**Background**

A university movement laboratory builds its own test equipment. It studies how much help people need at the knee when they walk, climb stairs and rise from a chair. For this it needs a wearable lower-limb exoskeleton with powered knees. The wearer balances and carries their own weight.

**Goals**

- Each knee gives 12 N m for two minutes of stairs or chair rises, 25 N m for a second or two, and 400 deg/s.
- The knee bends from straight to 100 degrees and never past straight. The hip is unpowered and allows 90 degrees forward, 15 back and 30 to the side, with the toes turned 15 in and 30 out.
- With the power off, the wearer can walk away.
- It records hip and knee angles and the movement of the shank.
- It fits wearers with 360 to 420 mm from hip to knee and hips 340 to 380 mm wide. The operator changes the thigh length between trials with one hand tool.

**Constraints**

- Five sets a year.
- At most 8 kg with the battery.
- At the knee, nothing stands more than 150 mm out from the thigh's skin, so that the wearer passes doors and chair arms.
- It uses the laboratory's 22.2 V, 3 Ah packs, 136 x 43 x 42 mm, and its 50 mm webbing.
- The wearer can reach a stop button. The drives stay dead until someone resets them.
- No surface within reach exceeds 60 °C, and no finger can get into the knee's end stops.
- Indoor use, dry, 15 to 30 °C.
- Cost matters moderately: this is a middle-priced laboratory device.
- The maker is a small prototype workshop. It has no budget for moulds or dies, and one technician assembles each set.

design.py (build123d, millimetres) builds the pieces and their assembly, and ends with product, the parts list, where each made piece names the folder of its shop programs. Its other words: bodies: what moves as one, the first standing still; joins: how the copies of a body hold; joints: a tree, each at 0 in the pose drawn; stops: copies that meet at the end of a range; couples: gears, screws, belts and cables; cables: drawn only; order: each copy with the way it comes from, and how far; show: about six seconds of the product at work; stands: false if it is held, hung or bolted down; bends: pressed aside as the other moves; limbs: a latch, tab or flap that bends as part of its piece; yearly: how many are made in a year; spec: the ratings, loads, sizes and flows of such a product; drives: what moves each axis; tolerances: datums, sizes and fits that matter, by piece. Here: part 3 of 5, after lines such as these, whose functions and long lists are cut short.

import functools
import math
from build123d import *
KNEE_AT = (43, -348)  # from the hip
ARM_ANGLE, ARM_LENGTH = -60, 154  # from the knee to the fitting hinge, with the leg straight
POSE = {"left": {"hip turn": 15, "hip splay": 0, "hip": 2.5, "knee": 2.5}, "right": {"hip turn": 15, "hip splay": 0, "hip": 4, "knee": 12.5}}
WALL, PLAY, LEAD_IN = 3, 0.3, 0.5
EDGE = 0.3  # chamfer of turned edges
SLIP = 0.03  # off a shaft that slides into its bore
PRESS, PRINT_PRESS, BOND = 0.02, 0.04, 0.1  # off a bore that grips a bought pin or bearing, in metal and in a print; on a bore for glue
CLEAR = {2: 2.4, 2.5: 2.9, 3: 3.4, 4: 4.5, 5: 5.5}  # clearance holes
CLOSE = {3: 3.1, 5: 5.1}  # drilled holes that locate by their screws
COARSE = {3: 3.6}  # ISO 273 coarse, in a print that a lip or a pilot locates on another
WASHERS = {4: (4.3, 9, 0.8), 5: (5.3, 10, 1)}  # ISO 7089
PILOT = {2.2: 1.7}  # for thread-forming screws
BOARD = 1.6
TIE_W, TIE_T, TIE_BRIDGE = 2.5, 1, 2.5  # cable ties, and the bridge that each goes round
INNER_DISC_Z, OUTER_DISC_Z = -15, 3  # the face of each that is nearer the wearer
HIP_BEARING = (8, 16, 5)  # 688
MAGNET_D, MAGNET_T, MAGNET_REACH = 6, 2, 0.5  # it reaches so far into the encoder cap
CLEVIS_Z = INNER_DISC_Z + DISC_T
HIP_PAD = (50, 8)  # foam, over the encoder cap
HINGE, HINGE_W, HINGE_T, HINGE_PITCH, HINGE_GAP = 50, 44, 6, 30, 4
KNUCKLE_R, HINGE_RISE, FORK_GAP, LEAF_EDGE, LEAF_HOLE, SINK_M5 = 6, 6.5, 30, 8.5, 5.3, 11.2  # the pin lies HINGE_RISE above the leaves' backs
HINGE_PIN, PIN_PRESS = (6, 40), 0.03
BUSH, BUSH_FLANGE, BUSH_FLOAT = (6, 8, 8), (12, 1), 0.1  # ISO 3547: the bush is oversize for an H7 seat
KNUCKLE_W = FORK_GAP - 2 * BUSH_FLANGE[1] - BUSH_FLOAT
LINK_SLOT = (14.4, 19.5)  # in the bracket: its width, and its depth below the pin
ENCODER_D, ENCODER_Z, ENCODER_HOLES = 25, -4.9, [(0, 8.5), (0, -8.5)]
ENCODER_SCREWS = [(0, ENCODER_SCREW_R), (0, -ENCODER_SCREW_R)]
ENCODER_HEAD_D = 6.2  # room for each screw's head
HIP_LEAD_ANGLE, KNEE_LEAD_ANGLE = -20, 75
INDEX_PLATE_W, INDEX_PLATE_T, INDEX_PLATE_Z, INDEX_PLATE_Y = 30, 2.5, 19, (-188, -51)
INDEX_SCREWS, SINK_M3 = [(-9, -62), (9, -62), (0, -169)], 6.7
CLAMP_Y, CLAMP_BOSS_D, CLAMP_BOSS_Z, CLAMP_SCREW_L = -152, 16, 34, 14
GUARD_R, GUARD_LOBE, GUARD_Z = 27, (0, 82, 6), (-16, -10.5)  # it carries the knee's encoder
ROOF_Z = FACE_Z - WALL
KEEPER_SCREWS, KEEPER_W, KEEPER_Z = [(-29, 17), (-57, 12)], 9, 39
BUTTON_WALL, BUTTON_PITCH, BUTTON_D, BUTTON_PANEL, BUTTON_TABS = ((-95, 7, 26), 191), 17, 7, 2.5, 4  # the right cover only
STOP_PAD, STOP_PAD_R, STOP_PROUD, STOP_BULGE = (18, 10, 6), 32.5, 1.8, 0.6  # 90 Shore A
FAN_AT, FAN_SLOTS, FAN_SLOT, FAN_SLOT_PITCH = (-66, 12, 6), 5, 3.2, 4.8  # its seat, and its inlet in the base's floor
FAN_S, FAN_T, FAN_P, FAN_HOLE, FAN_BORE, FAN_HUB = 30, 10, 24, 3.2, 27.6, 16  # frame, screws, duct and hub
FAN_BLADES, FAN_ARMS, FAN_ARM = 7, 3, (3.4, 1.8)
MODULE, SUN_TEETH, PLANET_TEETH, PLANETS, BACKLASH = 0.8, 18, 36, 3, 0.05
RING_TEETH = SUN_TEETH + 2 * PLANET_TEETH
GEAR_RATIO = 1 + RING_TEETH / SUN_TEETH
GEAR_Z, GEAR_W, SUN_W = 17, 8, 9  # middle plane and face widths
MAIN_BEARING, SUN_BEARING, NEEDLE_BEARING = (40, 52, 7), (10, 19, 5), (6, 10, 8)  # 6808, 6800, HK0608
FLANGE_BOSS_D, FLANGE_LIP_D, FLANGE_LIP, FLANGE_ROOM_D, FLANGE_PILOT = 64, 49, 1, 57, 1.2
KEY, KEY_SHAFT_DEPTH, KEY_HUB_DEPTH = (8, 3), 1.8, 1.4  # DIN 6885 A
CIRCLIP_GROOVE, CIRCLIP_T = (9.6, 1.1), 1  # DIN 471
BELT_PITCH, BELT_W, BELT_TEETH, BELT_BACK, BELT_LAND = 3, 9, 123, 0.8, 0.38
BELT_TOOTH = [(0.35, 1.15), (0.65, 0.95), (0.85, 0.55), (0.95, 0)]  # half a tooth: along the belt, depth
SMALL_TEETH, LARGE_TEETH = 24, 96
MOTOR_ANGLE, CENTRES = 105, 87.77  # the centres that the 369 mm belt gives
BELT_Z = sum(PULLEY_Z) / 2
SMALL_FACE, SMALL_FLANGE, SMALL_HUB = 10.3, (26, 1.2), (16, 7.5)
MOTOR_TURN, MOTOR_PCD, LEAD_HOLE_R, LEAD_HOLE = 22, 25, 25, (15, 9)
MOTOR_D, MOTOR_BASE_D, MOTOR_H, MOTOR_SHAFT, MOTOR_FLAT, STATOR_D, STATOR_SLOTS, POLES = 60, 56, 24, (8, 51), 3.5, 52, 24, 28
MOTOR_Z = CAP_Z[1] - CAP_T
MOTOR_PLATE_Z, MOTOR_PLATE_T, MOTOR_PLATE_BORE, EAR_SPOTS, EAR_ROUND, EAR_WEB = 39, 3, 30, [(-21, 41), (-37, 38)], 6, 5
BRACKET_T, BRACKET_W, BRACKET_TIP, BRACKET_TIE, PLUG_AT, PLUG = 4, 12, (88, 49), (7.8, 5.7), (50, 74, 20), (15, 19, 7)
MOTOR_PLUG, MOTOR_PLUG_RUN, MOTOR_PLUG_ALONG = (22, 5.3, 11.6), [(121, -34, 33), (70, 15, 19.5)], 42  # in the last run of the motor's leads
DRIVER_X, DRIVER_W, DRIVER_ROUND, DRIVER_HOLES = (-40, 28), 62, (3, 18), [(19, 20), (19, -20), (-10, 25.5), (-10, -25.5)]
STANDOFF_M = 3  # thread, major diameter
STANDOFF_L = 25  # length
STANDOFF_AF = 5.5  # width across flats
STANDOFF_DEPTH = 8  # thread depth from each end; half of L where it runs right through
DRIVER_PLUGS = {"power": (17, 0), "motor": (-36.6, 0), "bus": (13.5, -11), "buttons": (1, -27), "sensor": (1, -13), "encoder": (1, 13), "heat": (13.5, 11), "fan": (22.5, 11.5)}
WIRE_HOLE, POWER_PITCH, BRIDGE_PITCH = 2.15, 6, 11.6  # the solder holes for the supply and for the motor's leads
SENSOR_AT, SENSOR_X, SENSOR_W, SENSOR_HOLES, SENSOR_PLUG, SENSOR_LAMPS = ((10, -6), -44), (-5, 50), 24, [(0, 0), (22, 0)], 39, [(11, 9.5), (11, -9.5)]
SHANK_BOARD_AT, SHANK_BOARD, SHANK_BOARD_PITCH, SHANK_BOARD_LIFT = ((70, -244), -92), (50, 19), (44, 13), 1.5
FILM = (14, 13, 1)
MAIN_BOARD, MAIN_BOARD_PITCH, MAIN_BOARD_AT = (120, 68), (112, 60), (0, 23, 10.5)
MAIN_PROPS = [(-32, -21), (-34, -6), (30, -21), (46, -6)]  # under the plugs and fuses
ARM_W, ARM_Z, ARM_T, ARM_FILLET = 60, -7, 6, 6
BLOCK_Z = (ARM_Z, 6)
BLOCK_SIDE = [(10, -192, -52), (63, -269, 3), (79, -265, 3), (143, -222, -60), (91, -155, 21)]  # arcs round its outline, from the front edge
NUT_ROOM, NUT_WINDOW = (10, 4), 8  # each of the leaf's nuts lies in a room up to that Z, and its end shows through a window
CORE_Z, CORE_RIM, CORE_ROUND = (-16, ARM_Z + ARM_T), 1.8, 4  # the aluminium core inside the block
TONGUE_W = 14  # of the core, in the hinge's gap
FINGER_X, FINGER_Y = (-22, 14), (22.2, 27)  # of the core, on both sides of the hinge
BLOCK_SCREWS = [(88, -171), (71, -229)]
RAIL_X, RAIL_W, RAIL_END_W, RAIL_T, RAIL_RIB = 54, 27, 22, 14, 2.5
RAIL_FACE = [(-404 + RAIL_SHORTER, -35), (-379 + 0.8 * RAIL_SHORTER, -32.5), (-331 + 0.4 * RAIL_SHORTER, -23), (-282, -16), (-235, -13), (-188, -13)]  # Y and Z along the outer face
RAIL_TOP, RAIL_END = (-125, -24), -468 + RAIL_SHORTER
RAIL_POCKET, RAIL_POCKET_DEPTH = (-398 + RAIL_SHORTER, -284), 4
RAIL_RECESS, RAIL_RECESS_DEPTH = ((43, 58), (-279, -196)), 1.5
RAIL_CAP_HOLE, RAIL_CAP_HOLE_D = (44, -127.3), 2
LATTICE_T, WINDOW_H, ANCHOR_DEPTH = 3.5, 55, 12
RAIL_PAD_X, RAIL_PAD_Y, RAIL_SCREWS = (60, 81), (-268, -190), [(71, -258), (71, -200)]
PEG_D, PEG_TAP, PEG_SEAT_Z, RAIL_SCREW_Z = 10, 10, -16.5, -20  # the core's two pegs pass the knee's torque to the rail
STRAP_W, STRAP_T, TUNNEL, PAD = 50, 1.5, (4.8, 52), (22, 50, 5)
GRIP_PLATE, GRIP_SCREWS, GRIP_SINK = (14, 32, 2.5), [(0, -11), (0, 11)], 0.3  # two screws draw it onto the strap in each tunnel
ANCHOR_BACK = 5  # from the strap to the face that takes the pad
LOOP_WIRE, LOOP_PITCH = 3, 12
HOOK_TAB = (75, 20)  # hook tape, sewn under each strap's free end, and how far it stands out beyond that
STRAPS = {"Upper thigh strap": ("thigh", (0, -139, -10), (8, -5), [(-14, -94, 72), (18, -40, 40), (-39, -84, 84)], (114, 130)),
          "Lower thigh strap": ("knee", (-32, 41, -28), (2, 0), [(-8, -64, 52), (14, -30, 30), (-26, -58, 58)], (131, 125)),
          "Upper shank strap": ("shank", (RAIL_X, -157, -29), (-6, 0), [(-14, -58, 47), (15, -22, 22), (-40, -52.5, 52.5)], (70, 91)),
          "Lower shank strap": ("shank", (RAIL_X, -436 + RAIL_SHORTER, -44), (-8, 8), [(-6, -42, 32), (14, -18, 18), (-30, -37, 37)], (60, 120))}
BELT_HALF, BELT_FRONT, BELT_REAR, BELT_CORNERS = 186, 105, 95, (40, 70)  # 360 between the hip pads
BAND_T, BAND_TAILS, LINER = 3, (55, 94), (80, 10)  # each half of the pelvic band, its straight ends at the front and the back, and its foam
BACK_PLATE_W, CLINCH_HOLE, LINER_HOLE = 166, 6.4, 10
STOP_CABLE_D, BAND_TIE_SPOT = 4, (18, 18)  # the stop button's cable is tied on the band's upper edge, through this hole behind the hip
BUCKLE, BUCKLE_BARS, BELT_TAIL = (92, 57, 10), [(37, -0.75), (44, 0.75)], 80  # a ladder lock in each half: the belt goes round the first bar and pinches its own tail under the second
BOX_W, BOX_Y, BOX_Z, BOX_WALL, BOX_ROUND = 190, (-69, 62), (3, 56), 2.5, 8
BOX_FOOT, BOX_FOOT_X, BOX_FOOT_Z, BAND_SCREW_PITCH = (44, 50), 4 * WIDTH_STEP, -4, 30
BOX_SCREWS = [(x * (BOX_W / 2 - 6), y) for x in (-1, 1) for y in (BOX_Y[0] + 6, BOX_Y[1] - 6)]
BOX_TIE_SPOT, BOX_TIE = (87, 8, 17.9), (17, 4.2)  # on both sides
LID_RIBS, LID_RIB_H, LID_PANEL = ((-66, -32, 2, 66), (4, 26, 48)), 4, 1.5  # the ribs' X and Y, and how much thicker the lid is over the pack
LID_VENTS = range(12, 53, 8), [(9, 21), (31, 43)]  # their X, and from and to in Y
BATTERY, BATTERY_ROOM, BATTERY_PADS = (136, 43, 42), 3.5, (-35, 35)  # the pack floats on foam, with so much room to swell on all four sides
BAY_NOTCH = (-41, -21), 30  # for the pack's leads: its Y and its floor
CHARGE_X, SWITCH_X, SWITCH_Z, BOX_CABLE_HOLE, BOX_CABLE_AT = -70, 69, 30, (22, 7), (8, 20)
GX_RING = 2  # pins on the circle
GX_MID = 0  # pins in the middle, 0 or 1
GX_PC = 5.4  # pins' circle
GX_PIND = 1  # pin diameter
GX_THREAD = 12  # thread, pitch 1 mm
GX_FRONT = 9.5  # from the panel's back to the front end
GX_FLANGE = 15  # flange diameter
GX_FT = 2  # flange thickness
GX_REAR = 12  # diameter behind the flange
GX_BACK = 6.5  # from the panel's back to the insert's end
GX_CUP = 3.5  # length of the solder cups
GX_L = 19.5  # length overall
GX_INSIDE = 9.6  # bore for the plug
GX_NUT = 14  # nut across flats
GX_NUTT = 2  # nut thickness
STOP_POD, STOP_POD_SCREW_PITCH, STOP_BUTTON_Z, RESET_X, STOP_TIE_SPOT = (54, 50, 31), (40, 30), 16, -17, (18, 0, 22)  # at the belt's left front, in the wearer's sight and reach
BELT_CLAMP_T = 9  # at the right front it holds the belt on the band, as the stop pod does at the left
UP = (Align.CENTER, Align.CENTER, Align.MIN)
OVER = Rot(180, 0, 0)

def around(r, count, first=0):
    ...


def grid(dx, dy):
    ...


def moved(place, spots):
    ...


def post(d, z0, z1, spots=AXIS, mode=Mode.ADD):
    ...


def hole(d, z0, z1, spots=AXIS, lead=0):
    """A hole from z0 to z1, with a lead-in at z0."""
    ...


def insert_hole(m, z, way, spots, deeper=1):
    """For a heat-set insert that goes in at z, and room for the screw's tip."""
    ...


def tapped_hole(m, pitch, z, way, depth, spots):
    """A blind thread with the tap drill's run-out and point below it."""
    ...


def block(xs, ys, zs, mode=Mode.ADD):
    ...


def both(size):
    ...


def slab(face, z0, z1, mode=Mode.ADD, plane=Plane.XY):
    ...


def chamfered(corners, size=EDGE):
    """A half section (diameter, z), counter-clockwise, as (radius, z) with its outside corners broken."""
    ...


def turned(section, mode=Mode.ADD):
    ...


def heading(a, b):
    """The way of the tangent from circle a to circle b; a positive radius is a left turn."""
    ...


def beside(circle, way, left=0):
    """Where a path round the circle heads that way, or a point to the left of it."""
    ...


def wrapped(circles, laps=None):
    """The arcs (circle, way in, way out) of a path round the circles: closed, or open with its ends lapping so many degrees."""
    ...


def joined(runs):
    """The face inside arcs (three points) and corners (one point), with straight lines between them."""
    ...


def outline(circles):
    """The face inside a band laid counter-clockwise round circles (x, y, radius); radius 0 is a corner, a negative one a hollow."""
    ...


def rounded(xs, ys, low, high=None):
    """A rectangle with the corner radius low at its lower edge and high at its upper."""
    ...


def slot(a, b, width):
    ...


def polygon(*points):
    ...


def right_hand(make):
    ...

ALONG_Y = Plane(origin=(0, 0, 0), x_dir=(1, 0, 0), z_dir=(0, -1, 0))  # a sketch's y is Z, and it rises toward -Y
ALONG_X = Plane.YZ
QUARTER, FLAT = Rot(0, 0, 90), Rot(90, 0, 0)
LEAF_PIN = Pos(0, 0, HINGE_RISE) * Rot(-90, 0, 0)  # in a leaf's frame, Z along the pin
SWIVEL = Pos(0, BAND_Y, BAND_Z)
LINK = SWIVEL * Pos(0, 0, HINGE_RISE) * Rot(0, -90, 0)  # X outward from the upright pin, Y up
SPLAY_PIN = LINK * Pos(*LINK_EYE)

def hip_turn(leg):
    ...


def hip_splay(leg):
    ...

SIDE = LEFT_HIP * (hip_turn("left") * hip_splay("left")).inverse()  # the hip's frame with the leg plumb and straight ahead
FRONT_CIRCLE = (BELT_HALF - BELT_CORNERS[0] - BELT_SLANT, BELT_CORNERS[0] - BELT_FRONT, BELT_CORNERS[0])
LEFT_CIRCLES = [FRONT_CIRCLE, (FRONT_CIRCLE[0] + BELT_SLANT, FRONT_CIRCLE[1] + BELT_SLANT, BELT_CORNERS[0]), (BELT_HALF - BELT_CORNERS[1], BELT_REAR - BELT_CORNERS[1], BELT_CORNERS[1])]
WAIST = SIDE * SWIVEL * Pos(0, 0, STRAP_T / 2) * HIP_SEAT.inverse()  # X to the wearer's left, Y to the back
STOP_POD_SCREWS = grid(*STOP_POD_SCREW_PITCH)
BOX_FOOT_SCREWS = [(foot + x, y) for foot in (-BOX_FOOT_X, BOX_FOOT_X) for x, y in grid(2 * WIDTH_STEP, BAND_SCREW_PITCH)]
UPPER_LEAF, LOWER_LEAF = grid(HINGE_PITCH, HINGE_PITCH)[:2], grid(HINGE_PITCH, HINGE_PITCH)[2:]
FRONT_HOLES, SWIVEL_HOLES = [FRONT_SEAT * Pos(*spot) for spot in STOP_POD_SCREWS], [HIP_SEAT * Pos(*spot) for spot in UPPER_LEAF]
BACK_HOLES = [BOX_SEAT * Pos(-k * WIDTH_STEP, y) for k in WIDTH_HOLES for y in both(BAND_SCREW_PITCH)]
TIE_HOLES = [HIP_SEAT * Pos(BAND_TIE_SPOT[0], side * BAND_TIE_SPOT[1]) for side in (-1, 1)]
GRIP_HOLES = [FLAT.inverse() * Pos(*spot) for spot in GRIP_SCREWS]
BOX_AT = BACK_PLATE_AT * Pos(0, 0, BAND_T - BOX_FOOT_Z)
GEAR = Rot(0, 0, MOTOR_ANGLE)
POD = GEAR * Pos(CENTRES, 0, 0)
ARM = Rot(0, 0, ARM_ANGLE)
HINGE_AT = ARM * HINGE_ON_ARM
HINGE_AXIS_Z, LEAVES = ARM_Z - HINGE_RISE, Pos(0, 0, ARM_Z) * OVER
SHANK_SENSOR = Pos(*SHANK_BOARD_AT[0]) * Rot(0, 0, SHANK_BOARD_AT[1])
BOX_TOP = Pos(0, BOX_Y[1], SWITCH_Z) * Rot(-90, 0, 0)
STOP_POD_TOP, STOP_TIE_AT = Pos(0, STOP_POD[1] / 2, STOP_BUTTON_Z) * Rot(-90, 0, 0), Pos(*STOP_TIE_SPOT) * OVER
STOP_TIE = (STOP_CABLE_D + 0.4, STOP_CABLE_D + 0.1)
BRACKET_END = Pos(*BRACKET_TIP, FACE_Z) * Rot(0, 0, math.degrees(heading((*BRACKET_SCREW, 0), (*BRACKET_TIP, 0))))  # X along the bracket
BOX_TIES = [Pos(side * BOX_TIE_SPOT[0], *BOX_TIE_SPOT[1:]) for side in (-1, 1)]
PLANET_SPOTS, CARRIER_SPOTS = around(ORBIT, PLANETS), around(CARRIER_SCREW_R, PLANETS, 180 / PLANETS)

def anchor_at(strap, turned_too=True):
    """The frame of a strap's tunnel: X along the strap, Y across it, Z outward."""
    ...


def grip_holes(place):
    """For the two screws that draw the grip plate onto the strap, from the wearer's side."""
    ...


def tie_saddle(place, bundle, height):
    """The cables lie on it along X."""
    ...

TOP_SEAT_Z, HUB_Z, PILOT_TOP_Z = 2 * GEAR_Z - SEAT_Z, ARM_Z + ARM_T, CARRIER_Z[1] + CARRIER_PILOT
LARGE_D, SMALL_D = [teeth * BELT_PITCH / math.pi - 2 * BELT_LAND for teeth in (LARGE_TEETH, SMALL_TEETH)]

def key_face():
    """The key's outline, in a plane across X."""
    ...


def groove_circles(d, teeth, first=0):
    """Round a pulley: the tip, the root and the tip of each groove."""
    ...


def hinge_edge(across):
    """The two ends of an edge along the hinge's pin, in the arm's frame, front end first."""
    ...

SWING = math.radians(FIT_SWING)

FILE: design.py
TONGUE_X = ((CORE_Z[1] - HINGE_AXIS_Z) * math.sin(SWING) - HINGE_GAP) / math.cos(SWING)  # where the arm's end meets the tongue, with the shank swung out
FINGER_KNEE = (math.cos(SWING) - 1) * HINGE_RISE / math.sin(SWING)  # from here the fingers fall away, as the arm's back lies with the shank swung in
CORE_SIDE = [(x, y, r - CORE_RIM) for x, y, r in BLOCK_SIDE]
CORE_LEAF_SPOTS = moved(HINGE_AT, LOWER_LEAF)


def on_hinge(*circles):
    """Circles of the hinge's frame, in the knee's."""
    return [(*moved(HINGE_AT, [(x, y)])[0], r) for x, y, r in circles]


def core_face(top, more=0):
    """Round the core's plate, or so much larger; top: the circles along the hinge, from the back to the front."""
    return outline(on_hinge((FINGER_X[1], FINGER_Y[1] + more, 0), *top) + [(x, y, r + more) for x, y, r in CORE_SIDE])


def core_top(x, more=0):
    """A straight edge along the hinge."""
    return [(x, side * (FINGER_Y[1] + more), 0) for side in (1, -1)]


@functools.cache
def make_connector_core_left():
    """It carries the knee's torque from the hinge to the rail, and ends the hinge's swing both ways."""
    rear, front = core_top(HINGE_GAP)
    half = [(HINGE_GAP - CORE_ROUND, TONGUE_W / 2 + CORE_ROUND, -CORE_ROUND), (TONGUE_X, TONGUE_W / 2, 0)]
    tip = (FINGER_X[0], ARM_Z - (FINGER_KNEE - FINGER_X[0]) * math.tan(SWING))
    finger = polygon((FINGER_X[0], CORE_Z[0]), (FINGER_X[1], CORE_Z[0]), (FINGER_X[1], ARM_Z), (FINGER_KNEE, ARM_Z), tip)
    with BuildPart() as core:
        slab(core_face([rear, *half, *[(x, -y, r) for x, y, r in half[::-1]], front]), ARM_Z, CORE_Z[1])
        for side in (-1, 1):
            slab(finger, *[side * y for y in FINGER_Y], plane=Plane(HINGE_AT * ALONG_Y.location))
        post(PEG_D - SLIP, CORE_Z[0], ARM_Z, RAIL_SCREWS)
        chamfer([edge for edge in core.edges().filter_by(GeomType.CIRCLE) if edge.center().Z < CORE_Z[0] + 0.1], LEAD_IN)
        tapped_hole(4, 0.7, CORE_Z[0], 1, PEG_TAP, RAIL_SCREWS)
        hole(CLOSE[5], ARM_Z, CORE_Z[1], CORE_LEAF_SPOTS)
        hole(CLEAR[3], ARM_Z, CORE_Z[1], BLOCK_SCREWS, (SINK_M3 - CLEAR[3]) / 2)
    return core.part


def make_connector_core_right():
    return right_hand(make_connector_core_left)


@functools.cache
def make_connector_block_left():
    front, rear = moved(ARM, hinge_edge(HINGE_GAP))
    with BuildPart() as connector:
        slab(outline([(*rear, 0), (*front, 0), *BLOCK_SIDE]), *BLOCK_Z)
        chamfer(connector.faces().sort_by(Axis.Z)[-1].edges(), 0.8)
        slab(core_face(core_top(0, PLAY), PLAY), ARM_Z, CORE_Z[1], Mode.SUBTRACT)
        hole(NUT_ROOM[0], CORE_Z[1], NUT_ROOM[1], CORE_LEAF_SPOTS)
        hole(NUT_WINDOW, CORE_Z[1], BLOCK_Z[1], CORE_LEAF_SPOTS)
        insert_hole(3, CORE_Z[1], 1, BLOCK_SCREWS)
        bosses = moved(SHANK_SENSOR, grid(*SHANK_BOARD_PITCH))
        post(4.6, BLOCK_Z[1] - 1, BLOCK_Z[1] + SHANK_BOARD_LIFT, bosses)
        hole(PILOT[2.2], BLOCK_Z[1] + SHANK_BOARD_LIFT, BLOCK_Z[1] - 4.5, bosses)
    return connector.part


def make_connector_block_right():
    return right_hand(make_connector_block_left)


def rail_band(outer, inner):
    """A band along the rail's curved face, as seen from the front."""
    with BuildSketch() as band:
        with BuildLine():
            a, b = [Spline([(y, z + shift) for y, z in RAIL_FACE], tangents=[(1, 0.03), (1, 0)]) for shift in (outer, inner)]
            Line(a @ 0, b @ 0)
            Line(a @ 1, b @ 1)
        make_face()
    return band.face()


def crossed(xs, ys):
    """The four openings between two crossed ribs."""
    with BuildSketch() as cells:
        add(polygon((xs[0], ys[0]), (xs[1], ys[0]), (xs[1], ys[1]), (xs[0], ys[1])))
        for a, b in (xs, xs[::-1]):
            add(slot((a, ys[0]), (b, ys[1]), RAIL_RIB), mode=Mode.SUBTRACT)
    return cells.sketch


@functools.cache
def make_shank_rail_left():
    (knee_y, knee_z), (ankle_y, ankle_z) = RAIL_FACE[-1], RAIL_FACE[0]
    across = lambda width: (RAIL_X - width / 2, RAIL_X + width / 2)
    wide, narrow = across(RAIL_W), across(RAIL_END_W)
    upper, lower = [STRAPS[strap][1] for strap in ("Upper shank strap", "Lower shank strap")]
    lean = lambda y: knee_z + (RAIL_TOP[1] - knee_z) * (y - knee_y) / (RAIL_TOP[0] - knee_y)
    with BuildPart(mode=Mode.PRIVATE) as pockets:
        slab(rail_band(1, -RAIL_POCKET_DEPTH), *wide, plane=ALONG_X)
        slab(crossed(across(RAIL_END_W - 5), RAIL_POCKET), -60, 0, Mode.INTERSECT)
    with BuildPart(mode=Mode.PRIVATE) as recess:
        slab(rail_band(1, -RAIL_RECESS_DEPTH), *wide, plane=ALONG_X)
        slab(rounded(*RAIL_RECESS, 2), -60, 0, Mode.INTERSECT)
    with BuildPart() as rail:
        slab(rail_band(0, -RAIL_T), *wide, plane=ALONG_X)
        slab(polygon((knee_y, knee_z), (knee_y, upper[2] - 7), (RAIL_TOP[0], upper[2] - ANCHOR_DEPTH), RAIL_TOP), *wide, plane=ALONG_X)
        slab(polygon((RAIL_END, ankle_z), (RAIL_END, lower[2] - ANCHOR_DEPTH), (ankle_y, lower[2] - ANCHOR_DEPTH), (ankle_y, ankle_z)), *wide, plane=ALONG_X)
        slab(outline([(narrow[0] + 2, RAIL_END + 2, 2), (narrow[1] - 2, RAIL_END + 2, 2), (wide[1] - 2, RAIL_POCKET[1], 2), (wide[1] - 2, RAIL_TOP[0] - 2, 2), (wide[0] + 2, RAIL_TOP[0] - 2, 2), (wide[0] + 2, RAIL_POCKET[1], 2)]), -70, 0, Mode.INTERSECT)
        add([pockets.part, recess.part], mode=Mode.SUBTRACT)
        for strap, (_, y, _), face, width in (("Upper shank strap", upper, lean, RAIL_W), ("Lower shank strap", lower, lambda y: ankle_z, RAIL_END_W)):
            low, high = y - WINDOW_H / 2, y + WINDOW_H / 2
            slab(polygon((low, face(low) - LATTICE_T), (low, -70), (high, -70), (high, face(high) - LATTICE_T)), *wide, Mode.SUBTRACT, ALONG_X)
            slab(crossed(across(width - 6), (low, high)), -70, 0, Mode.SUBTRACT)
            with Locations(anchor_at(strap, False)):  # the bar behind the strap
                block(both(RAIL_END_W), both(WINDOW_H + 3), (-ANCHOR_BACK, -STRAP_T / 2))
            grip_holes(anchor_at(strap))
        slab(rounded(RAIL_PAD_X, RAIL_PAD_Y, 4), knee_z - RAIL_T + 1, BLOCK_Z[0])
        hole(PEG_D, BLOCK_Z[0], PEG_SEAT_Z, RAIL_SCREWS, LEAD_IN)
        hole(CLEAR[4], PEG_SEAT_Z, RAIL_SCREW_Z, RAIL_SCREWS)
        hole(WASHERS[4][1] + 1, RAIL_SCREW_Z, -40, RAIL_SCREWS)
        hole(RAIL_CAP_HOLE_D, knee_z, RAIL_TOP[1] - 4, [RAIL_CAP_HOLE])
    return rail.part

def make_shank_rail_right():
    return right_hand(make_shank_rail_left)


# ================================================================ webbing and pads
STRAP_TAIL, SEWN_TAIL = 3, 25  # a straight end, and that of a shank strap's sewn fold
TURN_R = LOOP_WIRE / 2 + 0.05 + STRAP_T / 2
LAYER = STRAP_T + 0.02
TABS = {strap: strap.replace("strap", "hook tab") for strap in STRAPS}


def loop_spot(circles):
    return (circles[0][0] + circles[-1][0]) / 2, circles[0][1] - circles[0][2] - TURN_R


def strap_arcs(strap):
    """Loop pile outward. A thigh strap laps over itself at the front; a shank strap is sewn round one bar of its loop, and drawn back round the other."""
    *_, circles, laps = STRAPS[strap]
    rear, front, (x, y) = circles[0], circles[-1], loop_spot(circles)
    if "thigh" in strap:
        return wrapped([(*front[:2], front[2] + 2 * LAYER), *circles], laps)
    return wrapped([(*rear[:2], -rear[2] - LAYER), (x + LOOP_PITCH / 2, y, -TURN_R), *circles, (x - LOOP_PITCH / 2, y, -TURN_R), (*front[:2], -front[2] - 2 * LAYER)], laps)


def tab_arcs(strap):
    """Under the strap's free end, with its hooks in the pile of the turn below."""
    (x, y, r), enter, leave = strap_arcs(strap)[0 if "thigh" in strap else -1]
    r -= math.copysign(LAYER, r)
    sewn, free = [length / r for length in HOOK_TAB]
    return [((x, y, r), enter - free, enter + sewn) if "thigh" in strap else ((x, y, r), leave - sewn, leave + free)]


BUCKLE_Y = -BELT_FRONT - LAYER - TURN_R - BUCKLE_BARS[1][1]


def belt_arcs():
    """The left half: from its tail through the ladder lock, and round the front corner to the band."""
    turn, lock = [(x, BUCKLE_Y + y) for x, y in BUCKLE_BARS]
    circles = [(*lock, TURN_R), (*turn, -TURN_R), (*lock, -TURN_R - LAYER), FRONT_CIRCLE]
    return wrapped(circles, (math.degrees(heading(*circles[:2])) % 360 - 180, 45))


def on_band(under, width, thickness, tails, *holes):
    """The left half of what lies so far under the webbing, from the front corner to the back. holes: a size and its places."""
    inside = STRAP_T / 2 + under + thickness / 2
    return wrapped([(x, y, r - inside) for x, y, r in LEFT_CIRCLES[1:]], (45, 90)), width, thickness, tails, [(d, [place * Pos(0, 0, -inside) for place in places]) for d, places in holes]


# What is cut as a strip and laid round the wearer: its arcs, width and thickness, its two straight ends, and the sizes and places of its holes.
STRIPS = {**{strap: (strap_arcs(strap), STRAP_W, STRAP_T, (SEWN_TAIL if "shank" in strap else STRAP_TAIL, STRAP_TAIL), [(CLEAR[3], GRIP_HOLES)]) for strap in STRAPS},
          **{tab: (tab_arcs(strap), STRAP_W, STRAP_T, (0, 0), []) for strap, tab in TABS.items()},
          "Waist belt": (belt_arcs(), STRAP_W, STRAP_T, (BELT_TAIL, BAND_TAILS[0]), [(CLEAR[4], FRONT_HOLES)]),
          "Pelvic band": on_band(0, STRAP_W, BAND_T, BAND_TAILS, (CLEAR[4], FRONT_HOLES + BACK_HOLES + TIE_HOLES), (CLINCH_HOLE, SWIVEL_HOLES)),
          "Band liner": on_band(BAND_T, *LINER, [tail + 1 for tail in BAND_TAILS], (LINER_HOLE, FRONT_HOLES + BACK_HOLES + SWIVEL_HOLES))}


def strip(piece):
    arcs, width, thickness, tails, holes = STRIPS[piece]
    def edge(left):
        ahead = lambda c, way, by: [(beside(c, way, left)[0] + by * math.cos(way), beside(c, way, left)[1] + by * math.sin(way))]
        return [ahead(arcs[0][0], arcs[0][1], -tails[0]), *[[beside(c, way, left) for way in (a, (a + b) / 2, b)] for c, a, b in arcs], ahead(arcs[-1][0], arcs[-1][2], tails[1])]
    with BuildPart() as band:
        slab(joined(edge(-thickness / 2) + [run[::-1] for run in edge(thickness / 2)[::-1]]), *both(width))
        for d, places in holes:
            with Locations(*places):
                hole(d, *both(thickness + 1))
    return band.part


def make_upper_thigh_strap():
    return strip("Upper thigh strap")


def make_lower_thigh_strap():
    return strip("Lower thigh strap")


def make_upper_shank_strap():
    return strip("Upper shank strap")


def make_lower_shank_strap():
    return strip("Lower shank strap")


def make_upper_thigh_hook_tab():
    return strip("Upper thigh hook tab")


def make_lower_thigh_hook_tab():
    return strip("Lower thigh hook tab")


def make_upper_shank_hook_tab():
    return strip("Upper shank hook tab")


def make_lower_shank_hook_tab():
    return strip("Lower shank hook tab")


def make_waist_belt():
    return strip("Waist belt")


def make_pelvic_band():
    """One half: it joins a hip to the back plate."""
    return strip("Pelvic band")


def make_band_liner():
    return strip("Band liner")


def make_back_plate():
    with BuildPart() as plate:
        slab(rounded(both(BACK_PLATE_W), both(STRAP_W), 4), 0, BAND_T)
        hole(CLEAR[4], 0, BAND_T, BOX_FOOT_SCREWS)
    return plate.part


def make_belt_clamp():
    with BuildPart() as clamp:
        slab(rounded(both(STOP_POD[0]), both(STOP_POD[1]), BOX_ROUND), STRAP_T / 2, STRAP_T / 2 + BELT_CLAMP_T)
        fillet(clamp.faces().sort_by(Axis.Z)[-1].edges(), 2)
        slab(rounded(*[both(pitch - 12) for pitch in STOP_POD_SCREW_PITCH], 3), 0, STRAP_T / 2 + BELT_CLAMP_T - WALL, Mode.SUBTRACT)
        insert_hole(4, STRAP_T / 2, 1, STOP_POD_SCREWS)
    return clamp.part


def grip_plate_face():
    return rounded(both(GRIP_PLATE[0]), both(GRIP_PLATE[1]), 3)


def make_grip_plate():
    with BuildPart() as plate:
        slab(grip_plate_face(), 0, GRIP_PLATE[2])
        hole(3, 0, GRIP_PLATE[2], GRIP_SCREWS)
    return plate.part


def make_pad():
    with BuildPart() as pad:
        slab(rounded(both(PAD[0]), both(PAD[1]), 5), 0, PAD[2])
    return pad.part


def make_hip_pad():
    with BuildPart() as pad:
        post(HIP_PAD[0], 0, HIP_PAD[1])
        hole(ENCODER_HEAD_D, 0, HIP_PAD[1], ENCODER_SCREWS)
    return pad.part


def make_stop_pad():
    with BuildPart() as pad:
        slab(rounded(both(STOP_PAD[0]), both(STOP_PAD[1]), 0.8), 0, STOP_PAD[2])
    return pad.part


# ================================================================ control box
BOX_FLOOR = BOX_Z[0] + BOX_WALL
BATTERY_Y, BATTERY_Z = BOX_Y[0] + BOX_WALL + BATTERY_ROOM + BATTERY[1] / 2, BOX_FLOOR + BATTERY_ROOM
BAY_W, BAY_Y, BAY_TOP = BATTERY[0] + 1, [BATTERY_Y + y for y in both(BATTERY[1] + 2 * BATTERY_ROOM)], BOX_Z[1] - LID_PANEL
MAIN_SPOTS = moved(Pos(*MAIN_BOARD_AT), grid(*MAIN_BOARD_PITCH))


def box_face(inset=0):
    return rounded(both(BOX_W - 2 * inset), (BOX_Y[0] + inset, BOX_Y[1] - inset), BOX_ROUND - inset)


def make_control_box():
    with BuildPart() as box:
        slab(box_face(), *BOX_Z)
        fillet(box.faces().sort_by(Axis.Z)[0].edges(), 2)
        slab(box_face(BOX_WALL), BOX_FLOOR, BOX_Z[1], Mode.SUBTRACT)
        post(9, BOX_FLOOR, BOX_Z[1], BOX_SCREWS)
        insert_hole(3, BOX_Z[1], -1, BOX_SCREWS, 3)
        for x in (-BOX_FOOT_X, BOX_FOOT_X):  # feet on the back plate
            with Locations((x, 0)):
                block(both(BOX_FOOT[0]), both(BOX_FOOT[1]), (BOX_FOOT_Z, BOX_Z[0] + 1))
        insert_hole(4, BOX_FOOT_Z, 1, BOX_FOOT_SCREWS, 1.5)
        # the walls of the pack's bay carry the lid
        block(both(BAY_W + 2 * BOX_WALL), (BAY_Y[0], BAY_Y[1] + BOX_WALL), (BOX_FLOOR, BAY_TOP))
        block(both(BAY_W), BAY_Y, (BOX_FLOOR, BAY_TOP), Mode.SUBTRACT)
        block((-BAY_W / 2 - BOX_WALL, 0), BAY_NOTCH[0], (BAY_NOTCH[1], BAY_TOP), Mode.SUBTRACT)
        post(7, BOX_FLOOR, MAIN_BOARD_AT[2], MAIN_SPOTS + moved(Pos(*MAIN_BOARD_AT), MAIN_PROPS))
        insert_hole(3, MAIN_BOARD_AT[2], -1, MAIN_SPOTS, 1.5)
        for place in BOX_TIES:
            tie_saddle(place, BOX_TIE, place.position.Z - BOX_FLOOR + 1)
        with Locations(BOX_TOP):
            hole(GX_THREAD + 0.2, 0, -BOX_WALL, [(CHARGE_X, 0)])
            hole(23, 0, -BOX_WALL, [(SWITCH_X, 0)])
        reach = (BOX_CABLE_HOLE[0] - BOX_CABLE_HOLE[1]) / 2
        for side in (-1, 1):
            slab(slot((BOX_CABLE_AT[0] - reach, BOX_CABLE_AT[1]), (BOX_CABLE_AT[0] + reach, BOX_CABLE_AT[1]), BOX_CABLE_HOLE[1]), side * (BOX_W / 2 - BOX_WALL - 1), side * BOX_W / 2, Mode.SUBTRACT, ALONG_X)
    return box.part


def make_box_lid():
    """Ribbed over the board; over the pack it is thick and smooth."""
    top, ribs, inset = BOX_Z[1] + BOX_WALL, (BOX_Z[1] - LID_RIB_H, BOX_Z[1]), BOX_WALL + 1.5
    bay = both(BAY_W + 2 * (BOX_WALL + PLAY)), (BAY_Y[0] + PLAY, BAY_Y[1] + BOX_WALL + PLAY)
    with BuildPart() as lid:
        slab(box_face(BOX_WALL + PLAY), *ribs)
        chamfer(lid.faces().sort_by(Axis.Z)[0].edges(), LEAD_IN)
        slab(box_face(BOX_WALL + PLAY + 2), *ribs, Mode.SUBTRACT)
        for y in (bay[1][1] + 1, *LID_RIBS[1]):
            block(both(BOX_W - 2 * inset), (y - 1, y + 1), ribs)
        for x in LID_RIBS[0]:
            block((x - 1, x + 1), (bay[1][1], BOX_Y[1] - inset), ribs)
        block(bay[0], (BOX_Y[0], bay[1][1]), ribs, Mode.SUBTRACT)
        block(*bay, (BAY_TOP, BOX_Z[1]))
        hole(14, *ribs, BOX_SCREWS)
        slab(box_face(), BOX_Z[1], top)
        fillet(lid.faces().sort_by(Axis.Z)[-1].edges(), 1.5)
        hole(COARSE[3], BOX_Z[1], top, BOX_SCREWS)
        for x in LID_VENTS[0]:  # over the brake resistors
            for low, high in LID_VENTS[1]:
                slab(slot((x, low), (x, high), 3), BOX_Z[1], top, Mode.SUBTRACT)
    return lid.part


def make_stop_pod():
    """Open toward the belt, which closes it."""
    width, height, depth = STOP_POD
    face = lambda inset: rounded(both(width - 2 * inset), both(height - 2 * inset), BOX_ROUND - inset)
    with BuildPart() as pod:
        slab(face(0), STRAP_T / 2, depth)
        fillet(pod.faces().sort_by(Axis.Z)[-1].edges(), 2)
        slab(face(BOX_WALL), STRAP_T / 2, depth - BOX_WALL, Mode.SUBTRACT)
        post(10, STRAP_T / 2, depth - 1, STOP_POD_SCREWS)
        insert_hole(4, STRAP_T / 2, 1, STOP_POD_SCREWS, 1.5)
        tie_saddle(STOP_TIE_AT, STOP_TIE, depth - 1 - STOP_TIE_SPOT[2])
        hole(BUTTON_D + 0.2, depth, depth - BOX_WALL, [(RESET_X, 0)])
        with Locations(STOP_POD_TOP):
            hole(16.2, 0, -BOX_WALL)
        with Locations(Pos(width / 2, 0, STOP_TIE_SPOT[2] - STOP_CABLE_D / 2) * Rot(0, 90, 0)):
            hole(STOP_CABLE_D + 0.6, 0, -BOX_WALL, lead=LEAD_IN)
    return pod.part


# ================================================================ boards, bare
def board(face, holes, d, wires=()):
    with BuildPart() as bare:
        slab(face, 0, BOARD)
        hole(d, 0, BOARD, holes)
        if wires:
            hole(WIRE_HOLE, 0, BOARD, wires)
    return bare.part


def make_driver_board():
    corners = [(DRIVER_X[1] - DRIVER_ROUND[1], DRIVER_W / 2 - DRIVER_ROUND[1], DRIVER_ROUND[1]), (DRIVER_X[0] + DRIVER_ROUND[0], DRIVER_W / 2 - DRIVER_ROUND[0], DRIVER_ROUND[0])]
    wires = [(DRIVER_PLUGS["power"][0], y) for y in both(POWER_PITCH)] + [(DRIVER_PLUGS["motor"][0], k * BRIDGE_PITCH) for k in (-1, 0, 1)]
    return board(outline(corners + [(x, -y, r) for x, y, r in corners[::-1]]), DRIVER_HOLES, 3.2, wires)


def make_encoder_board():
    return board(Face(Wire.make_circle(ENCODER_D / 2)), ENCODER_HOLES, 2.4)


def make_thigh_sensor_board():
    return board(rounded(SENSOR_X, both(SENSOR_W), 4), SENSOR_HOLES, 2.7)


def make_shank_sensor_board():
    return board(rounded(both(SHANK_BOARD[0]), both(SHANK_BOARD[1]), 1.5), grid(*SHANK_BOARD_PITCH), 2.4)


def make_main_board():
    return board(rounded(both(MAIN_BOARD[0]), both(MAIN_BOARD[1]), 3), grid(*MAIN_BOARD_PITCH), 3.2)


# ================================================================ bought parts
HEADS = {"ISO4762": {3: (5.5, 3), 5: (8.5, 5), 4: (7, 4)}, "ISO7380": {2.5: (4.7, 1.4), 3: (5.7, 1.65), 4: (7.6, 2.2), 5: (9.5, 2.75)}, "ISO10642": {3: (6.7, 1.86), 5: (11.2, 3.1)},
         "ISO7045": {3: (5.6, 2.4)}, "TAPPING": {2.2: (4.2, 1.8)}}
NUTS = {2.5: (5, 2), 5: (8, 4.7)}


@functools.cache
def standard(name):
    """A screw, nut, washer or insert of the shop's list, by its name."""
    kind, size = name.split()
    m, length = [*map(float, size.lstrip("M").split("x")), 0][:2]
    with BuildPart() as part:
        if kind == "INSERT":
            turned([(m / 2, -length), (m / 2 + 0.5, -length), (m / 2 + 0.5, 0), (m / 2, 0)])
        elif kind == "CLINCH":
            turned([(m / 2, -0.9), (CLINCH_HOLE / 2, -0.9), (CLINCH_HOLE / 2, 0), (4.35, 0), (4.35, 2), (m / 2, 2)])
        elif kind == "ISO7089":
            bore, outside, thickness = WASHERS[m]
            turned([(bore / 2, 0), (outside / 2, 0), (outside / 2, thickness), (bore / 2, thickness)])
        elif kind in ("ISO4032", "ISO7040"):
            with BuildSketch():
                RegularPolygon(NUTS[m][0] / 2, 6, major_radius=False)
                Circle(m / 2, mode=Mode.SUBTRACT)
            extrude(amount=NUTS[m][1])
            if kind == "ISO7040":  # the collar with its nylon ring
                turned([(m / 2, NUTS[m][1]), (0.75 * m, NUTS[m][1]), (0.64 * m, 1.24 * m), (m / 2, 1.24 * m)])
        else:
            d, k = HEADS[kind].get(m) if kind in HEADS else (m, 0)
            head = {"ISO4762": [(d / 2, 0), (d / 2, 0.9 * k), (0.45 * d, k)], "ISO10642": [(d / 2, 0)], "ISO4026": []}.get(kind, [(d / 2, 0), (d / 2, 0.2 * k), (0.43 * d, 0.55 * k), (0.32 * d, 0.85 * k), (0.2 * d, k)])
            neck, top = (-k, 0) if kind == "ISO10642" else (0, k)
            turned([(0, -length), (0.38 * m, -length), (m / 2, 0.12 * m - length), (m / 2, neck), *head, (0, top)])
            with BuildSketch(Plane.XY.offset(top)):
                RegularPolygon(0.26 * m, 6, major_radius=False)
            extrude(amount=-0.45 * m, mode=Mode.SUBTRACT)
    return part.part


def ring(bore, outside, width, edge=EDGE):
    with BuildPart() as part:
        turned(chamfered([(bore, 0), (outside, 0), (outside, width), (bore, width)], edge))
    return part.part


def inner_ring(bearing):
    bore, outside, width = bearing
    return ring(bore, bore + 0.325 * (outside - bore), width)


def outer_ring(bearing):
    """With its seals."""
    bore, outside, width = bearing
    return ring(bore + 0.375 * (outside - bore), outside, width)


def dowel(d, length):
    return ring(0, d, length)


def make_magnet():
    return ring(0, MAGNET_D, MAGNET_T, 0.15)


def make_needle_cup():
    bore, outside, width = NEEDLE_BEARING
    with BuildPart() as cup:
        add(ring(bore + 0.6, outside, width))
        hole(outside - 1, 0.5, width - 0.5)
    return cup.part


def make_needles():
    bore, outside, width = NEEDLE_BEARING
    with BuildPart() as needles:
        turned([(bore / 2 + 0.45, 0.6), (bore / 2 + 1.1, 0.6), (bore / 2 + 1.1, width - 0.6), (bore / 2 + 0.45, width - 0.6)])
        post(1.48, 1.1, width - 1.1, around(bore / 2 + 0.75, 12))
    return needles.part


def make_key():
    with BuildPart() as key:
        slab(key_face(), SUN_BEARING[0] / 2 - KEY_SHAFT_DEPTH, SUN_BEARING[0] / 2 - KEY_SHAFT_DEPTH + KEY[1], plane=ALONG_X)
    return key.part


def make_circlip():
    inner = CIRCLIP_GROOVE[0] / 2
    with BuildPart() as clip:
        post(2 * inner + 2.9, 0, CIRCLIP_T, [(-0.35, 0)])
        post(3.4, 0, CIRCLIP_T, [(inner + 1, -2.7), (inner + 1, 2.7)])
        hole(2 * inner, 0, CIRCLIP_T)
        hole(1.5, 0, CIRCLIP_T, [(inner + 1, -2.7), (inner + 1, 2.7)])
        block((0, 10), both(2.4), (0, CIRCLIP_T), Mode.SUBTRACT)
    return clip.part


def make_motor_stator():
    """Base, bearing tube and wound core; the mounting face is Z = 0, the leads leave on X."""
    with BuildPart() as stator:
        post(MOTOR_BASE_D, 0, 4)
        post(20, 4, MOTOR_H - 4)
        post(32, 7.5, 17.5)
        with PolarLocations(0, STATOR_SLOTS):
            block((15, STATOR_D / 2 - 1.6), both(3.9), (5.5, 19.5))  # coils
            block((STATOR_D / 2 - 1.7, STATOR_D / 2 - 0.2), both(5.4), (7.5, 17.5))  # pole shoes
        hole(MOTOR_SHAFT[0] + 0.06, 0, MOTOR_H)
        hole(3, 0, 4, around(MOTOR_PCD / 2, 4))
    return stator.part


def make_motor_rotor():
    """Spoked bell with its magnets, and the shaft with two flats."""
    d, length = MOTOR_SHAFT
    with BuildPart() as rotor:
        turned(chamfered([(0, 1), (d, 1), (d, MOTOR_H - 3.9), (16, MOTOR_H - 3.9), (16, MOTOR_H - 2.5), (MOTOR_D - 3, MOTOR_H - 2.5), (MOTOR_D - 3, 5), (MOTOR_D, 5), (MOTOR_D, MOTOR_H), (d, MOTOR_H), (d, length), (0, length)]))
        with PolarLocations(0, POLES):
            block((STATOR_D / 2 + 0.4, MOTOR_D / 2 - 1.3), both(4.6), (7.5, 17.5))
        hole(14, MOTOR_H - 2.5, MOTOR_H, around(18.5, 6))
        with Locations(Rot(0, 0, 45), Rot(0, 0, -45)):
            block((MOTOR_FLAT, d), both(d), (MOTOR_H + 1, MOTOR_H + 8), Mode.SUBTRACT)
    return rotor.part


SMALL_LENGTH = SMALL_HUB[1] + SMALL_FACE + 2 * SMALL_FLANGE[1]
SET_SCREWS = [Pos(0, 0, SMALL_HUB[1] / 2) * Rot(0, 0, angle) * Rot(0, 90, 0) for angle in (45, -45)]


def make_small_pulley():
    """The hub's end is Z = 0."""
    low = SMALL_HUB[1] + SMALL_FLANGE[1]
    with BuildPart() as pulley:
        post(SMALL_HUB[0], 0, SMALL_HUB[1])
        post(SMALL_FLANGE[0], SMALL_HUB[1], low)
        slab(outline(groove_circles(SMALL_D, SMALL_TEETH, 180 / SMALL_TEETH)), low, low + SMALL_FACE)
        post(SMALL_FLANGE[0], low + SMALL_FACE, SMALL_LENGTH)
        hole(MOTOR_SHAFT[0], 0, SMALL_LENGTH, lead=EDGE)
        with Locations(*SET_SCREWS):
            hole(4, 0, SMALL_HUB[0])
    return pulley.part


def make_belt():
    """Round the large pulley at the origin and the small one on X."""
    large, small = (0, 0, LARGE_D / 2 + BELT_LAND), (CENTRES, 0, SMALL_D / 2 + BELT_LAND)
    way = heading(large, small)
    wrap, run = large[2] * (math.pi / 2 + way), CENTRES * math.cos(way)
    def point(s, depth):  # s along the pitch line, from the far side of the large pulley
        s = (s + BELT_TEETH * BELT_PITCH / 2) % (BELT_TEETH * BELT_PITCH) - BELT_TEETH * BELT_PITCH / 2
        far = abs(s) - wrap
        x, y = beside(large, way + min(far, 0) / large[2], depth) if far < run else beside(small, way + (far - run) / small[2], depth)
        along = far if 0 < far < run else 0
        return x + along * math.cos(way), (y + along * math.sin(way)) * math.copysign(1, s)
    tooth = [(-u, h) for u, h in BELT_TOOTH[::-1]] + BELT_TOOTH
    with BuildPart() as belt:
        slab(outline([(x, y, r + BELT_BACK) for x, y, r in (large, small)]), *both(BELT_W))
        slab(polygon(*[point(k * BELT_PITCH + u, BELT_LAND + h) for k in range(BELT_TEETH) for u, h in tooth]), *both(BELT_W), Mode.SUBTRACT)
    return belt.part


def make_bush():
    """The flange stands on Z = 0."""
    (bore, outside, length), (flange, thick) = BUSH, BUSH_FLANGE
    with BuildPart() as bush:
        turned(chamfered([(bore + SLIP, thick - length), (outside + PRESS, thick - length), (outside + PRESS, 0), (flange, 0), (flange, thick), (bore + SLIP, thick)]))
    return bush.part


def make_fan_frame():
    """The outlet's face is Z = 0, the leads leave on X."""
    with BuildPart() as frame:
        slab(rounded(both(FAN_S), both(FAN_S), 2.5), 0, FAN_T)
        hole(FAN_BORE, 0, FAN_T)
        post(FAN_HUB, 0, FAN_ARM[1])
        post(5, 0, FAN_T - 3)  # bearing tube
        with PolarLocations(0, FAN_ARMS):
            block((0, FAN_BORE / 2 + 0.5), both(FAN_ARM[0]), (0, FAN_ARM[1]))
        hole(FAN_HOLE, 0, FAN_T, grid(FAN_P, FAN_P))
    return frame.part


def make_fan_rotor():
    low, high = FAN_ARM[1] + 0.4, FAN_T - 0.5
    with BuildPart() as rotor:
        post(FAN_HUB, low, high)
        with PolarLocations(0, FAN_BLADES), Locations(Pos(0, 0, (low + high) / 2) * Rot(45, 0, 0)):
            block((FAN_HUB / 2 - 1, FAN_BORE / 2 - 1), both(8), both(0.7))
        hole(5 + SLIP, low, FAN_T - 3)
    return rotor.part


def make_strap_loop():
    """Its two bars stand along Z."""
    with BuildPart() as loop:
        path = ALONG_Y.location * rounded(both(LOOP_PITCH), both(STRAP_W + LOOP_WIRE + 5), LOOP_WIRE).outer_wire()
        with BuildSketch(Plane(origin=path @ 0, z_dir=path % 0)):
            Circle(LOOP_WIRE / 2)
        sweep(path=path)
    return loop.part


def buckle_end(side, start):
    """The side rails and the two bars of the ladder lock."""
    length, width, thick = BUCKLE
    for z in (-1, 1):
        block((side * start, side * length / 2), (-thick / 4, thick / 4), (z * (STRAP_W / 2 + 0.5), z * width / 2))
    post(LOOP_WIRE, *both(width - 2), [(side * x, y) for x, y in BUCKLE_BARS])


def make_buckle_socket():
    length, width, thick = BUCKLE
    with BuildPart() as socket:
        block((-29, 12), both(thick), both(width))
        fillet(socket.edges().filter_by(Axis.X), 2)
        block((-26, 12), both(thick - 3.6), both(width - 9), Mode.SUBTRACT)
        block((-22, 3), both(thick - 3.6), both(width), Mode.SUBTRACT)
        buckle_end(-1, 27)
    return socket.part


def make_buckle_plug():
    length, width, thick = BUCKLE
    with BuildPart() as plug:
        block((12, 29), both(thick), both(width))
        fillet(plug.edges().filter_by(Axis.X), 2)
        block((-20, 12), both(thick - 4), both(6))
        for z in (-1, 1):  # sprung prongs
            slab(polygon(*[(x, z * w) for x, w in [(12, 20), (12, 23.8), (2.8, 23.8), (2.8, width / 2), (-10, 26), (-20, 16), (-18, 14), (-6, 20)]]), *both(thick - 4), plane=ALONG_Y)
        buckle_end(1, 27)
    return plug.part


def cable_tie(width, height):
    """Closed round a saddle's bridge and the bundle on it, with its tail cut off."""
    with BuildPart() as tie:
        slab(rounded(both(width + 2 * TIE_T), (-TIE_BRIDGE - TIE_T, height + TIE_T), TIE_T), *both(TIE_W), plane=ALONG_X)
        block(both(TIE_W), both(width), (-TIE_BRIDGE, height), Mode.SUBTRACT)
        block(both(TIE_W + 2), both(4.5), (height + TIE_T / 2, height + 4))
    return tie.part


def make_battery():
    with BuildPart() as pack:
        Box(*BATTERY, align=UP)
        fillet(pack.edges(), 3)
    return pack.part


def make_stop_button_body():
    """The panel's front is Z = 0."""
    with BuildPart() as body:
        turned(chamfered([(0, -9.5), (16, -9.5), (16, 0), (20, 0), (20, 5), (13.3, 5), (13.3, 0), (0, 0)]))
    return body.part


def make_stop_button_head():
    with BuildPart() as head:
        post(30, 13, 27)
        fillet(head.edges().sort_by(Axis.Z)[-1], 7)
        post(13.2, 4, 13)
    return head.part


def make_stop_button_contacts():
    with BuildPart() as contacts:
        slab(rounded(both(20), both(20), 2), -15.5, -9.5)
        block(both(17.6), both(17.8), (-28, -15.5))
        with GridLocations(8.8, 13.3, 2, 2):
            block(both(2.8), both(0.5), (-34, -28))
    return contacts.part


def make_main_switch():
    """The panel's front is Z = 0."""
    with BuildPart() as switch:
        turned([(0, -17), (11.4, -17), (11.4, 0), (13, 0), (13, 1.2), (12, 2.2), (0, 2.2)])
        slab(polygon((-8, 2), (8, 2), (8, 5.5), (0, 3), (-8, 3)), -5, 5, plane=ALONG_X)  # rocker
        for side in (-1, 1):
            slab(polygon((side * 10, -BOX_WALL), (side * 12.2, -BOX_WALL), (side * 11, -14), (side * 10, -14)), -2.5, 2.5, plane=ALONG_Y)  # sprung wings
            block(both(6.3), (side * 3.1, side * 3.9), (-25, -17))
    return switch.part


def make_button_body():
    """The panel's front is Z = 0."""
    with BuildPart() as body:
        turned(chamfered([(0, -13), (BUTTON_D, -13), (BUTTON_D, 0), (12, 0), (12, 3), (0, 3)]))
        with GridLocations(0, BUTTON_TABS, 1, 2):
            block(both(2), both(0.4), (-17, -13))
    return body.part


def make_button_cap():
    with BuildPart() as cap:
        post(8.5, 3, 7)
        fillet(cap.edges().sort_by(Axis.Z)[-1], 1.5)
    return cap.part


def make_thermistor_plug():
    with BuildPart() as plug:
        Box(*PLUG, align=UP)
        chamfer(plug.faces().sort_by(Axis.Z)[-1].edges(), 0.6)
        block(both(4), both(10), (PLUG[2], PLUG[2] + 1.2))  # latch
    return plug.part


def make_motor_plug():
    """The mated pair in its shrink sleeve; the leads run along X."""
    with BuildPart() as plug:
        Box(*MOTOR_PLUG)
        fillet(plug.edges().filter_by(Axis.X), 2)
    return plug.part


def make_gx_shell():
    with BuildPart() as shell:
        with BuildSketch(Plane.XY.offset(-GX_BACK)):
            Circle(GX_REAR / 2)
        extrude(amount=GX_BACK)
        with BuildSketch(Plane.XY.offset(-GX_FT)):
            Circle(GX_FLANGE / 2)
        extrude(amount=GX_FT)
        with BuildSketch():
            Circle(GX_THREAD / 2)
        extrude(amount=GX_FRONT)
        chamfer(shell.faces().sort_by(Axis.Z)[-1].edges(), 0.4)
        Cylinder(GX_INSIDE / 2, 3 * GX_L, mode=Mode.SUBTRACT)
        with Locations((0, GX_INSIDE / 2, 0)):  # the slot for the plug's key
            Box(2.2, 1.2, GX_FRONT + 1, align=(Align.CENTER, Align.CENTER, Align.MIN), mode=Mode.SUBTRACT)
    return shell.part


def make_gx_insert():
    with BuildPart() as insert:
        with Locations((0, 0, -GX_BACK)):
            Cylinder(GX_INSIDE / 2 - 0.03, GX_BACK + 1, align=(Align.CENTER, Align.CENTER, Align.MIN))
        with PolarLocations(GX_PC / 2, GX_RING, start_angle=90 + 180 / GX_RING):
            Cylinder(GX_PIND / 2 + 0.03, 3 * GX_L, mode=Mode.SUBTRACT)
        if GX_MID:
            Cylinder(GX_PIND / 2 + 0.03, 3 * GX_L, mode=Mode.SUBTRACT)
    return insert.part


def make_gx_pins():
    with BuildPart() as pins:
        with BuildSketch(Plane.XY.offset(-GX_BACK - GX_CUP)) as ends:
            with PolarLocations(GX_PC / 2, GX_RING, start_angle=90 + 180 / GX_RING):
                Circle(GX_PIND / 2)
            if GX_MID:
                Circle(GX_PIND / 2)
        extrude(amount=GX_L - 2)
        chamfer(pins.faces().group_by(Axis.Z)[-1].edges(), 0.2 * GX_PIND)
        with BuildSketch(Plane.XY.offset(-GX_BACK - GX_CUP)):  # hollow ends for the solder
            with PolarLocations(GX_PC / 2, GX_RING, start_angle=90 + 180 / GX_RING):
                Circle(0.32 * GX_PIND)
            if GX_MID:
                Circle(0.32 * GX_PIND)
        extrude(amount=GX_CUP - 0.5, mode=Mode.SUBTRACT)
    return pins.part


def make_gx_nut():
    with BuildPart() as nut:
        with BuildSketch(Plane.XY.offset(2)):
            RegularPolygon(GX_NUT / 2, 6, major_radius=False)
            Circle(GX_THREAD / 2 + 0.04, mode=Mode.SUBTRACT)
        extrude(amount=GX_NUTT)
    return nut.part


def make_standoff():
    up = (Align.CENTER, Align.CENTER, Align.MIN)
    with BuildPart() as standoff:
        Cylinder(0.59 * STANDOFF_AF, STANDOFF_L, align=up)
        chamfer(standoff.edges().filter_by(GeomType.CIRCLE), 0.08 * STANDOFF_AF)  # turned ends, which cut the hexagon's corners
        with BuildSketch():
            RegularPolygon(STANDOFF_AF / 2, 6, major_radius=False, rotation=30)
        extrude(amount=STANDOFF_L, mode=Mode.INTERSECT)
        with Locations((0, 0, 0), (0, 0, STANDOFF_L - STANDOFF_DEPTH)):
            Cylinder(STANDOFF_M / 2, STANDOFF_DEPTH, align=up, mode=Mode.SUBTRACT)  # threads, at their major diameter
    return standoff.part


def make_film_sensor():
    """A piezo vane on two legs, which feels the heel strike; the board's end is X = 0."""
    with BuildPart() as vane:
        block((2, 2 + FILM[0]), both(FILM[1]), (0, FILM[2]))
        with GridLocations(0, 4, 1, 2):
            block((-3, 2), both(1.2), (0, 0.5))
    return vane.part


# ================================================================ where the copies go
MIDDLE = Plane(WAIST * Rot(0, 90, 0))  # the plane between the legs


def on_side(leg, place):
    """A place of the left leg, or its mirror: shared pieces are symmetric about their own XZ, right-hand ones are mirrored in it."""
    if leg == "left":
        return place
    flip = lambda v: v - MIDDLE.z_dir * 2 * v.dot(MIDDLE.z_dir)
    plane = Plane(place)
    return Plane(origin=MIDDLE.origin + flip(plane.origin - MIDDLE.origin), x_dir=flip(plane.x_dir), z_dir=flip(plane.z_dir)).location


def carrier_angle(leg):
    return ARM_ANGLE + POSE[leg]["knee"] - MOTOR_ANGLE

@functools.cache
def frames(leg):
    link = SIDE * hip_turn(leg)
    hip = link * hip_splay(leg)
    thigh = hip * Rot(0, 0, -POSE[leg]["hip"])
    knee = thigh * Pos(*KNEE_AT)
    shank = knee * Rot(0, 0, POSE[leg]["knee"])
    return {"side": SIDE, "link": link, "hip": hip, "thigh": thigh, "knee": knee, "gear": knee * GEAR, "pod": knee * POD, "shank": shank, "arm": shank * ARM, "hinge": shank * HINGE_AT,
            "sun": knee * GEAR * Rot(0, 0, GEAR_RATIO * carrier_angle(leg)), "box": BOX_AT}


def at(spots, z=0, turn=Pos(), base=Pos()):
    return [base * Pos(x, y, z) * turn for x, y in spots]


def up(*levels):
    return [Pos(0, 0, z) for z in levels]


def planet_places(leg):
    return at(PLANET_SPOTS, GEAR_Z - GEAR_W / 2, Rot(0, 0, 180 / PLANET_TEETH - carrier_angle(leg) * RING_TEETH / PLANET_TEETH))


def either_way(place):
    """For a piece that serves the right leg when it is turned over."""
    return lambda leg: [place * (OVER if leg == "right" else Pos())]


def strap_place(strap):
    return either_way(anchor_at(strap) * FLAT)


def pin_place(axis):
    return [axis * Pos(0, 0, -HINGE_PIN[1] / 2)]


def bush_places(axis, width):
    """With their flanges outside a knuckle of that width, or inside a fork if it is negative."""
    return [axis * turn * Pos(0, 0, width / 2) for turn in (Pos(), OVER)]


def loop_place(strap):
    return [anchor_at(strap) * FLAT * Pos(*loop_spot(STRAPS[strap][3]))]


def pad_place(place):
    return [place * Pos(0, 0, -ANCHOR_BACK) * OVER]


def grip_places(*straps):
    return [anchor_at(strap) * Pos(0, 0, STRAP_T / 2) for strap in straps]


def grip_screw_places(*straps):
    return [place for strap in straps for place in at(GRIP_SCREWS, GRIP_SINK - ANCHOR_BACK, OVER, anchor_at(strap))]


def motor_plug_place():
    start, end = map(Vector, MOTOR_PLUG_RUN)
    way = (end - start).normalized()
    return Plane(origin=start + way * MOTOR_PLUG_ALONG, x_dir=way, z_dir=Vector(0, 0, 1) - way * way.Z).location


HIP_CAP, KNEE_CAP = Pos(0, 0, INNER_DISC_Z) * Rot(0, 0, HIP_LEAD_ANGLE), Pos(0, 0, GUARD_Z[0]) * Rot(0, 0, KNEE_LEAD_ANGLE)
MOTOR, SMALL_PULLEY = Pos(0, 0, MOTOR_Z) * OVER, Pos(0, 0, BELT_Z + SMALL_FACE / 2 + SMALL_FLANGE[1] + SMALL_HUB[1]) * OVER
KEEPER = Pos(*KEEPER_SCREWS[0]) * Rot(0, 0, math.degrees(heading((*KEEPER_SCREWS[0], 0), (*KEEPER_SCREWS[1], 0))))
SENSOR_Z, SHANK_BOARD_Z = ROOF_Z - BOARD, BLOCK_Z[1] + SHANK_BOARD_LIFT
CLAMP_SCREW_Z = INDEX_PLATE_Z + INDEX_PLATE_T + CLAMP_SCREW_L
HIP_BEARINGS, MAIN_BEARINGS = up(CLEVIS_Z - HIP_BEARING[2], OUTER_DISC_Z), up(FLANGE_LIP, TOP_SEAT_Z)
AXLE_WASHER_Z, PLATE_TOP_Z = OUTER_DISC_Z + HIP_BEARING[2], MOTOR_PLATE_Z + MOTOR_PLATE_T
BRACKET_TIE_AT = BRACKET_END * Pos(1 + BRACKET_TIE[0] / 2, 0, TIE_BRIDGE) * QUARTER
FAN = Pos(*FAN_AT) * QUARTER * Pos(0, 0, FAN_T) * OVER
SHANK_STRAPS = ("Upper shank strap", "Lower shank strap")

# The pieces of one leg: the link that each moves with, its frame, and its places in that frame.
FITTED = {
    "Swivel leaf": ("waist", "side", [SWIVEL]), "Swivel pin": ("waist", "side", pin_place(SWIVEL * LEAF_PIN)),
    "Swivel screw": ("waist", "side", at(UPPER_LEAF, HINGE_T, base=SWIVEL)), "Swivel nut": ("waist", "side", at(UPPER_LEAF, -BAND_T, OVER, SWIVEL)),
    "Hip link": ("hip link", "link", either_way(LINK)), "Swivel bush": ("hip link", "link", bush_places(SWIVEL * LEAF_PIN, KNUCKLE_W)), "Splay pin": ("hip link", "link", pin_place(SPLAY_PIN)),
    "Hip bracket": ("hip fork", "hip", up(0)), "Hip disc": ("hip fork", "hip", up(0)), "Splay bush": ("hip fork", "hip", bush_places(SPLAY_PIN, -LINK_SLOT[0])),
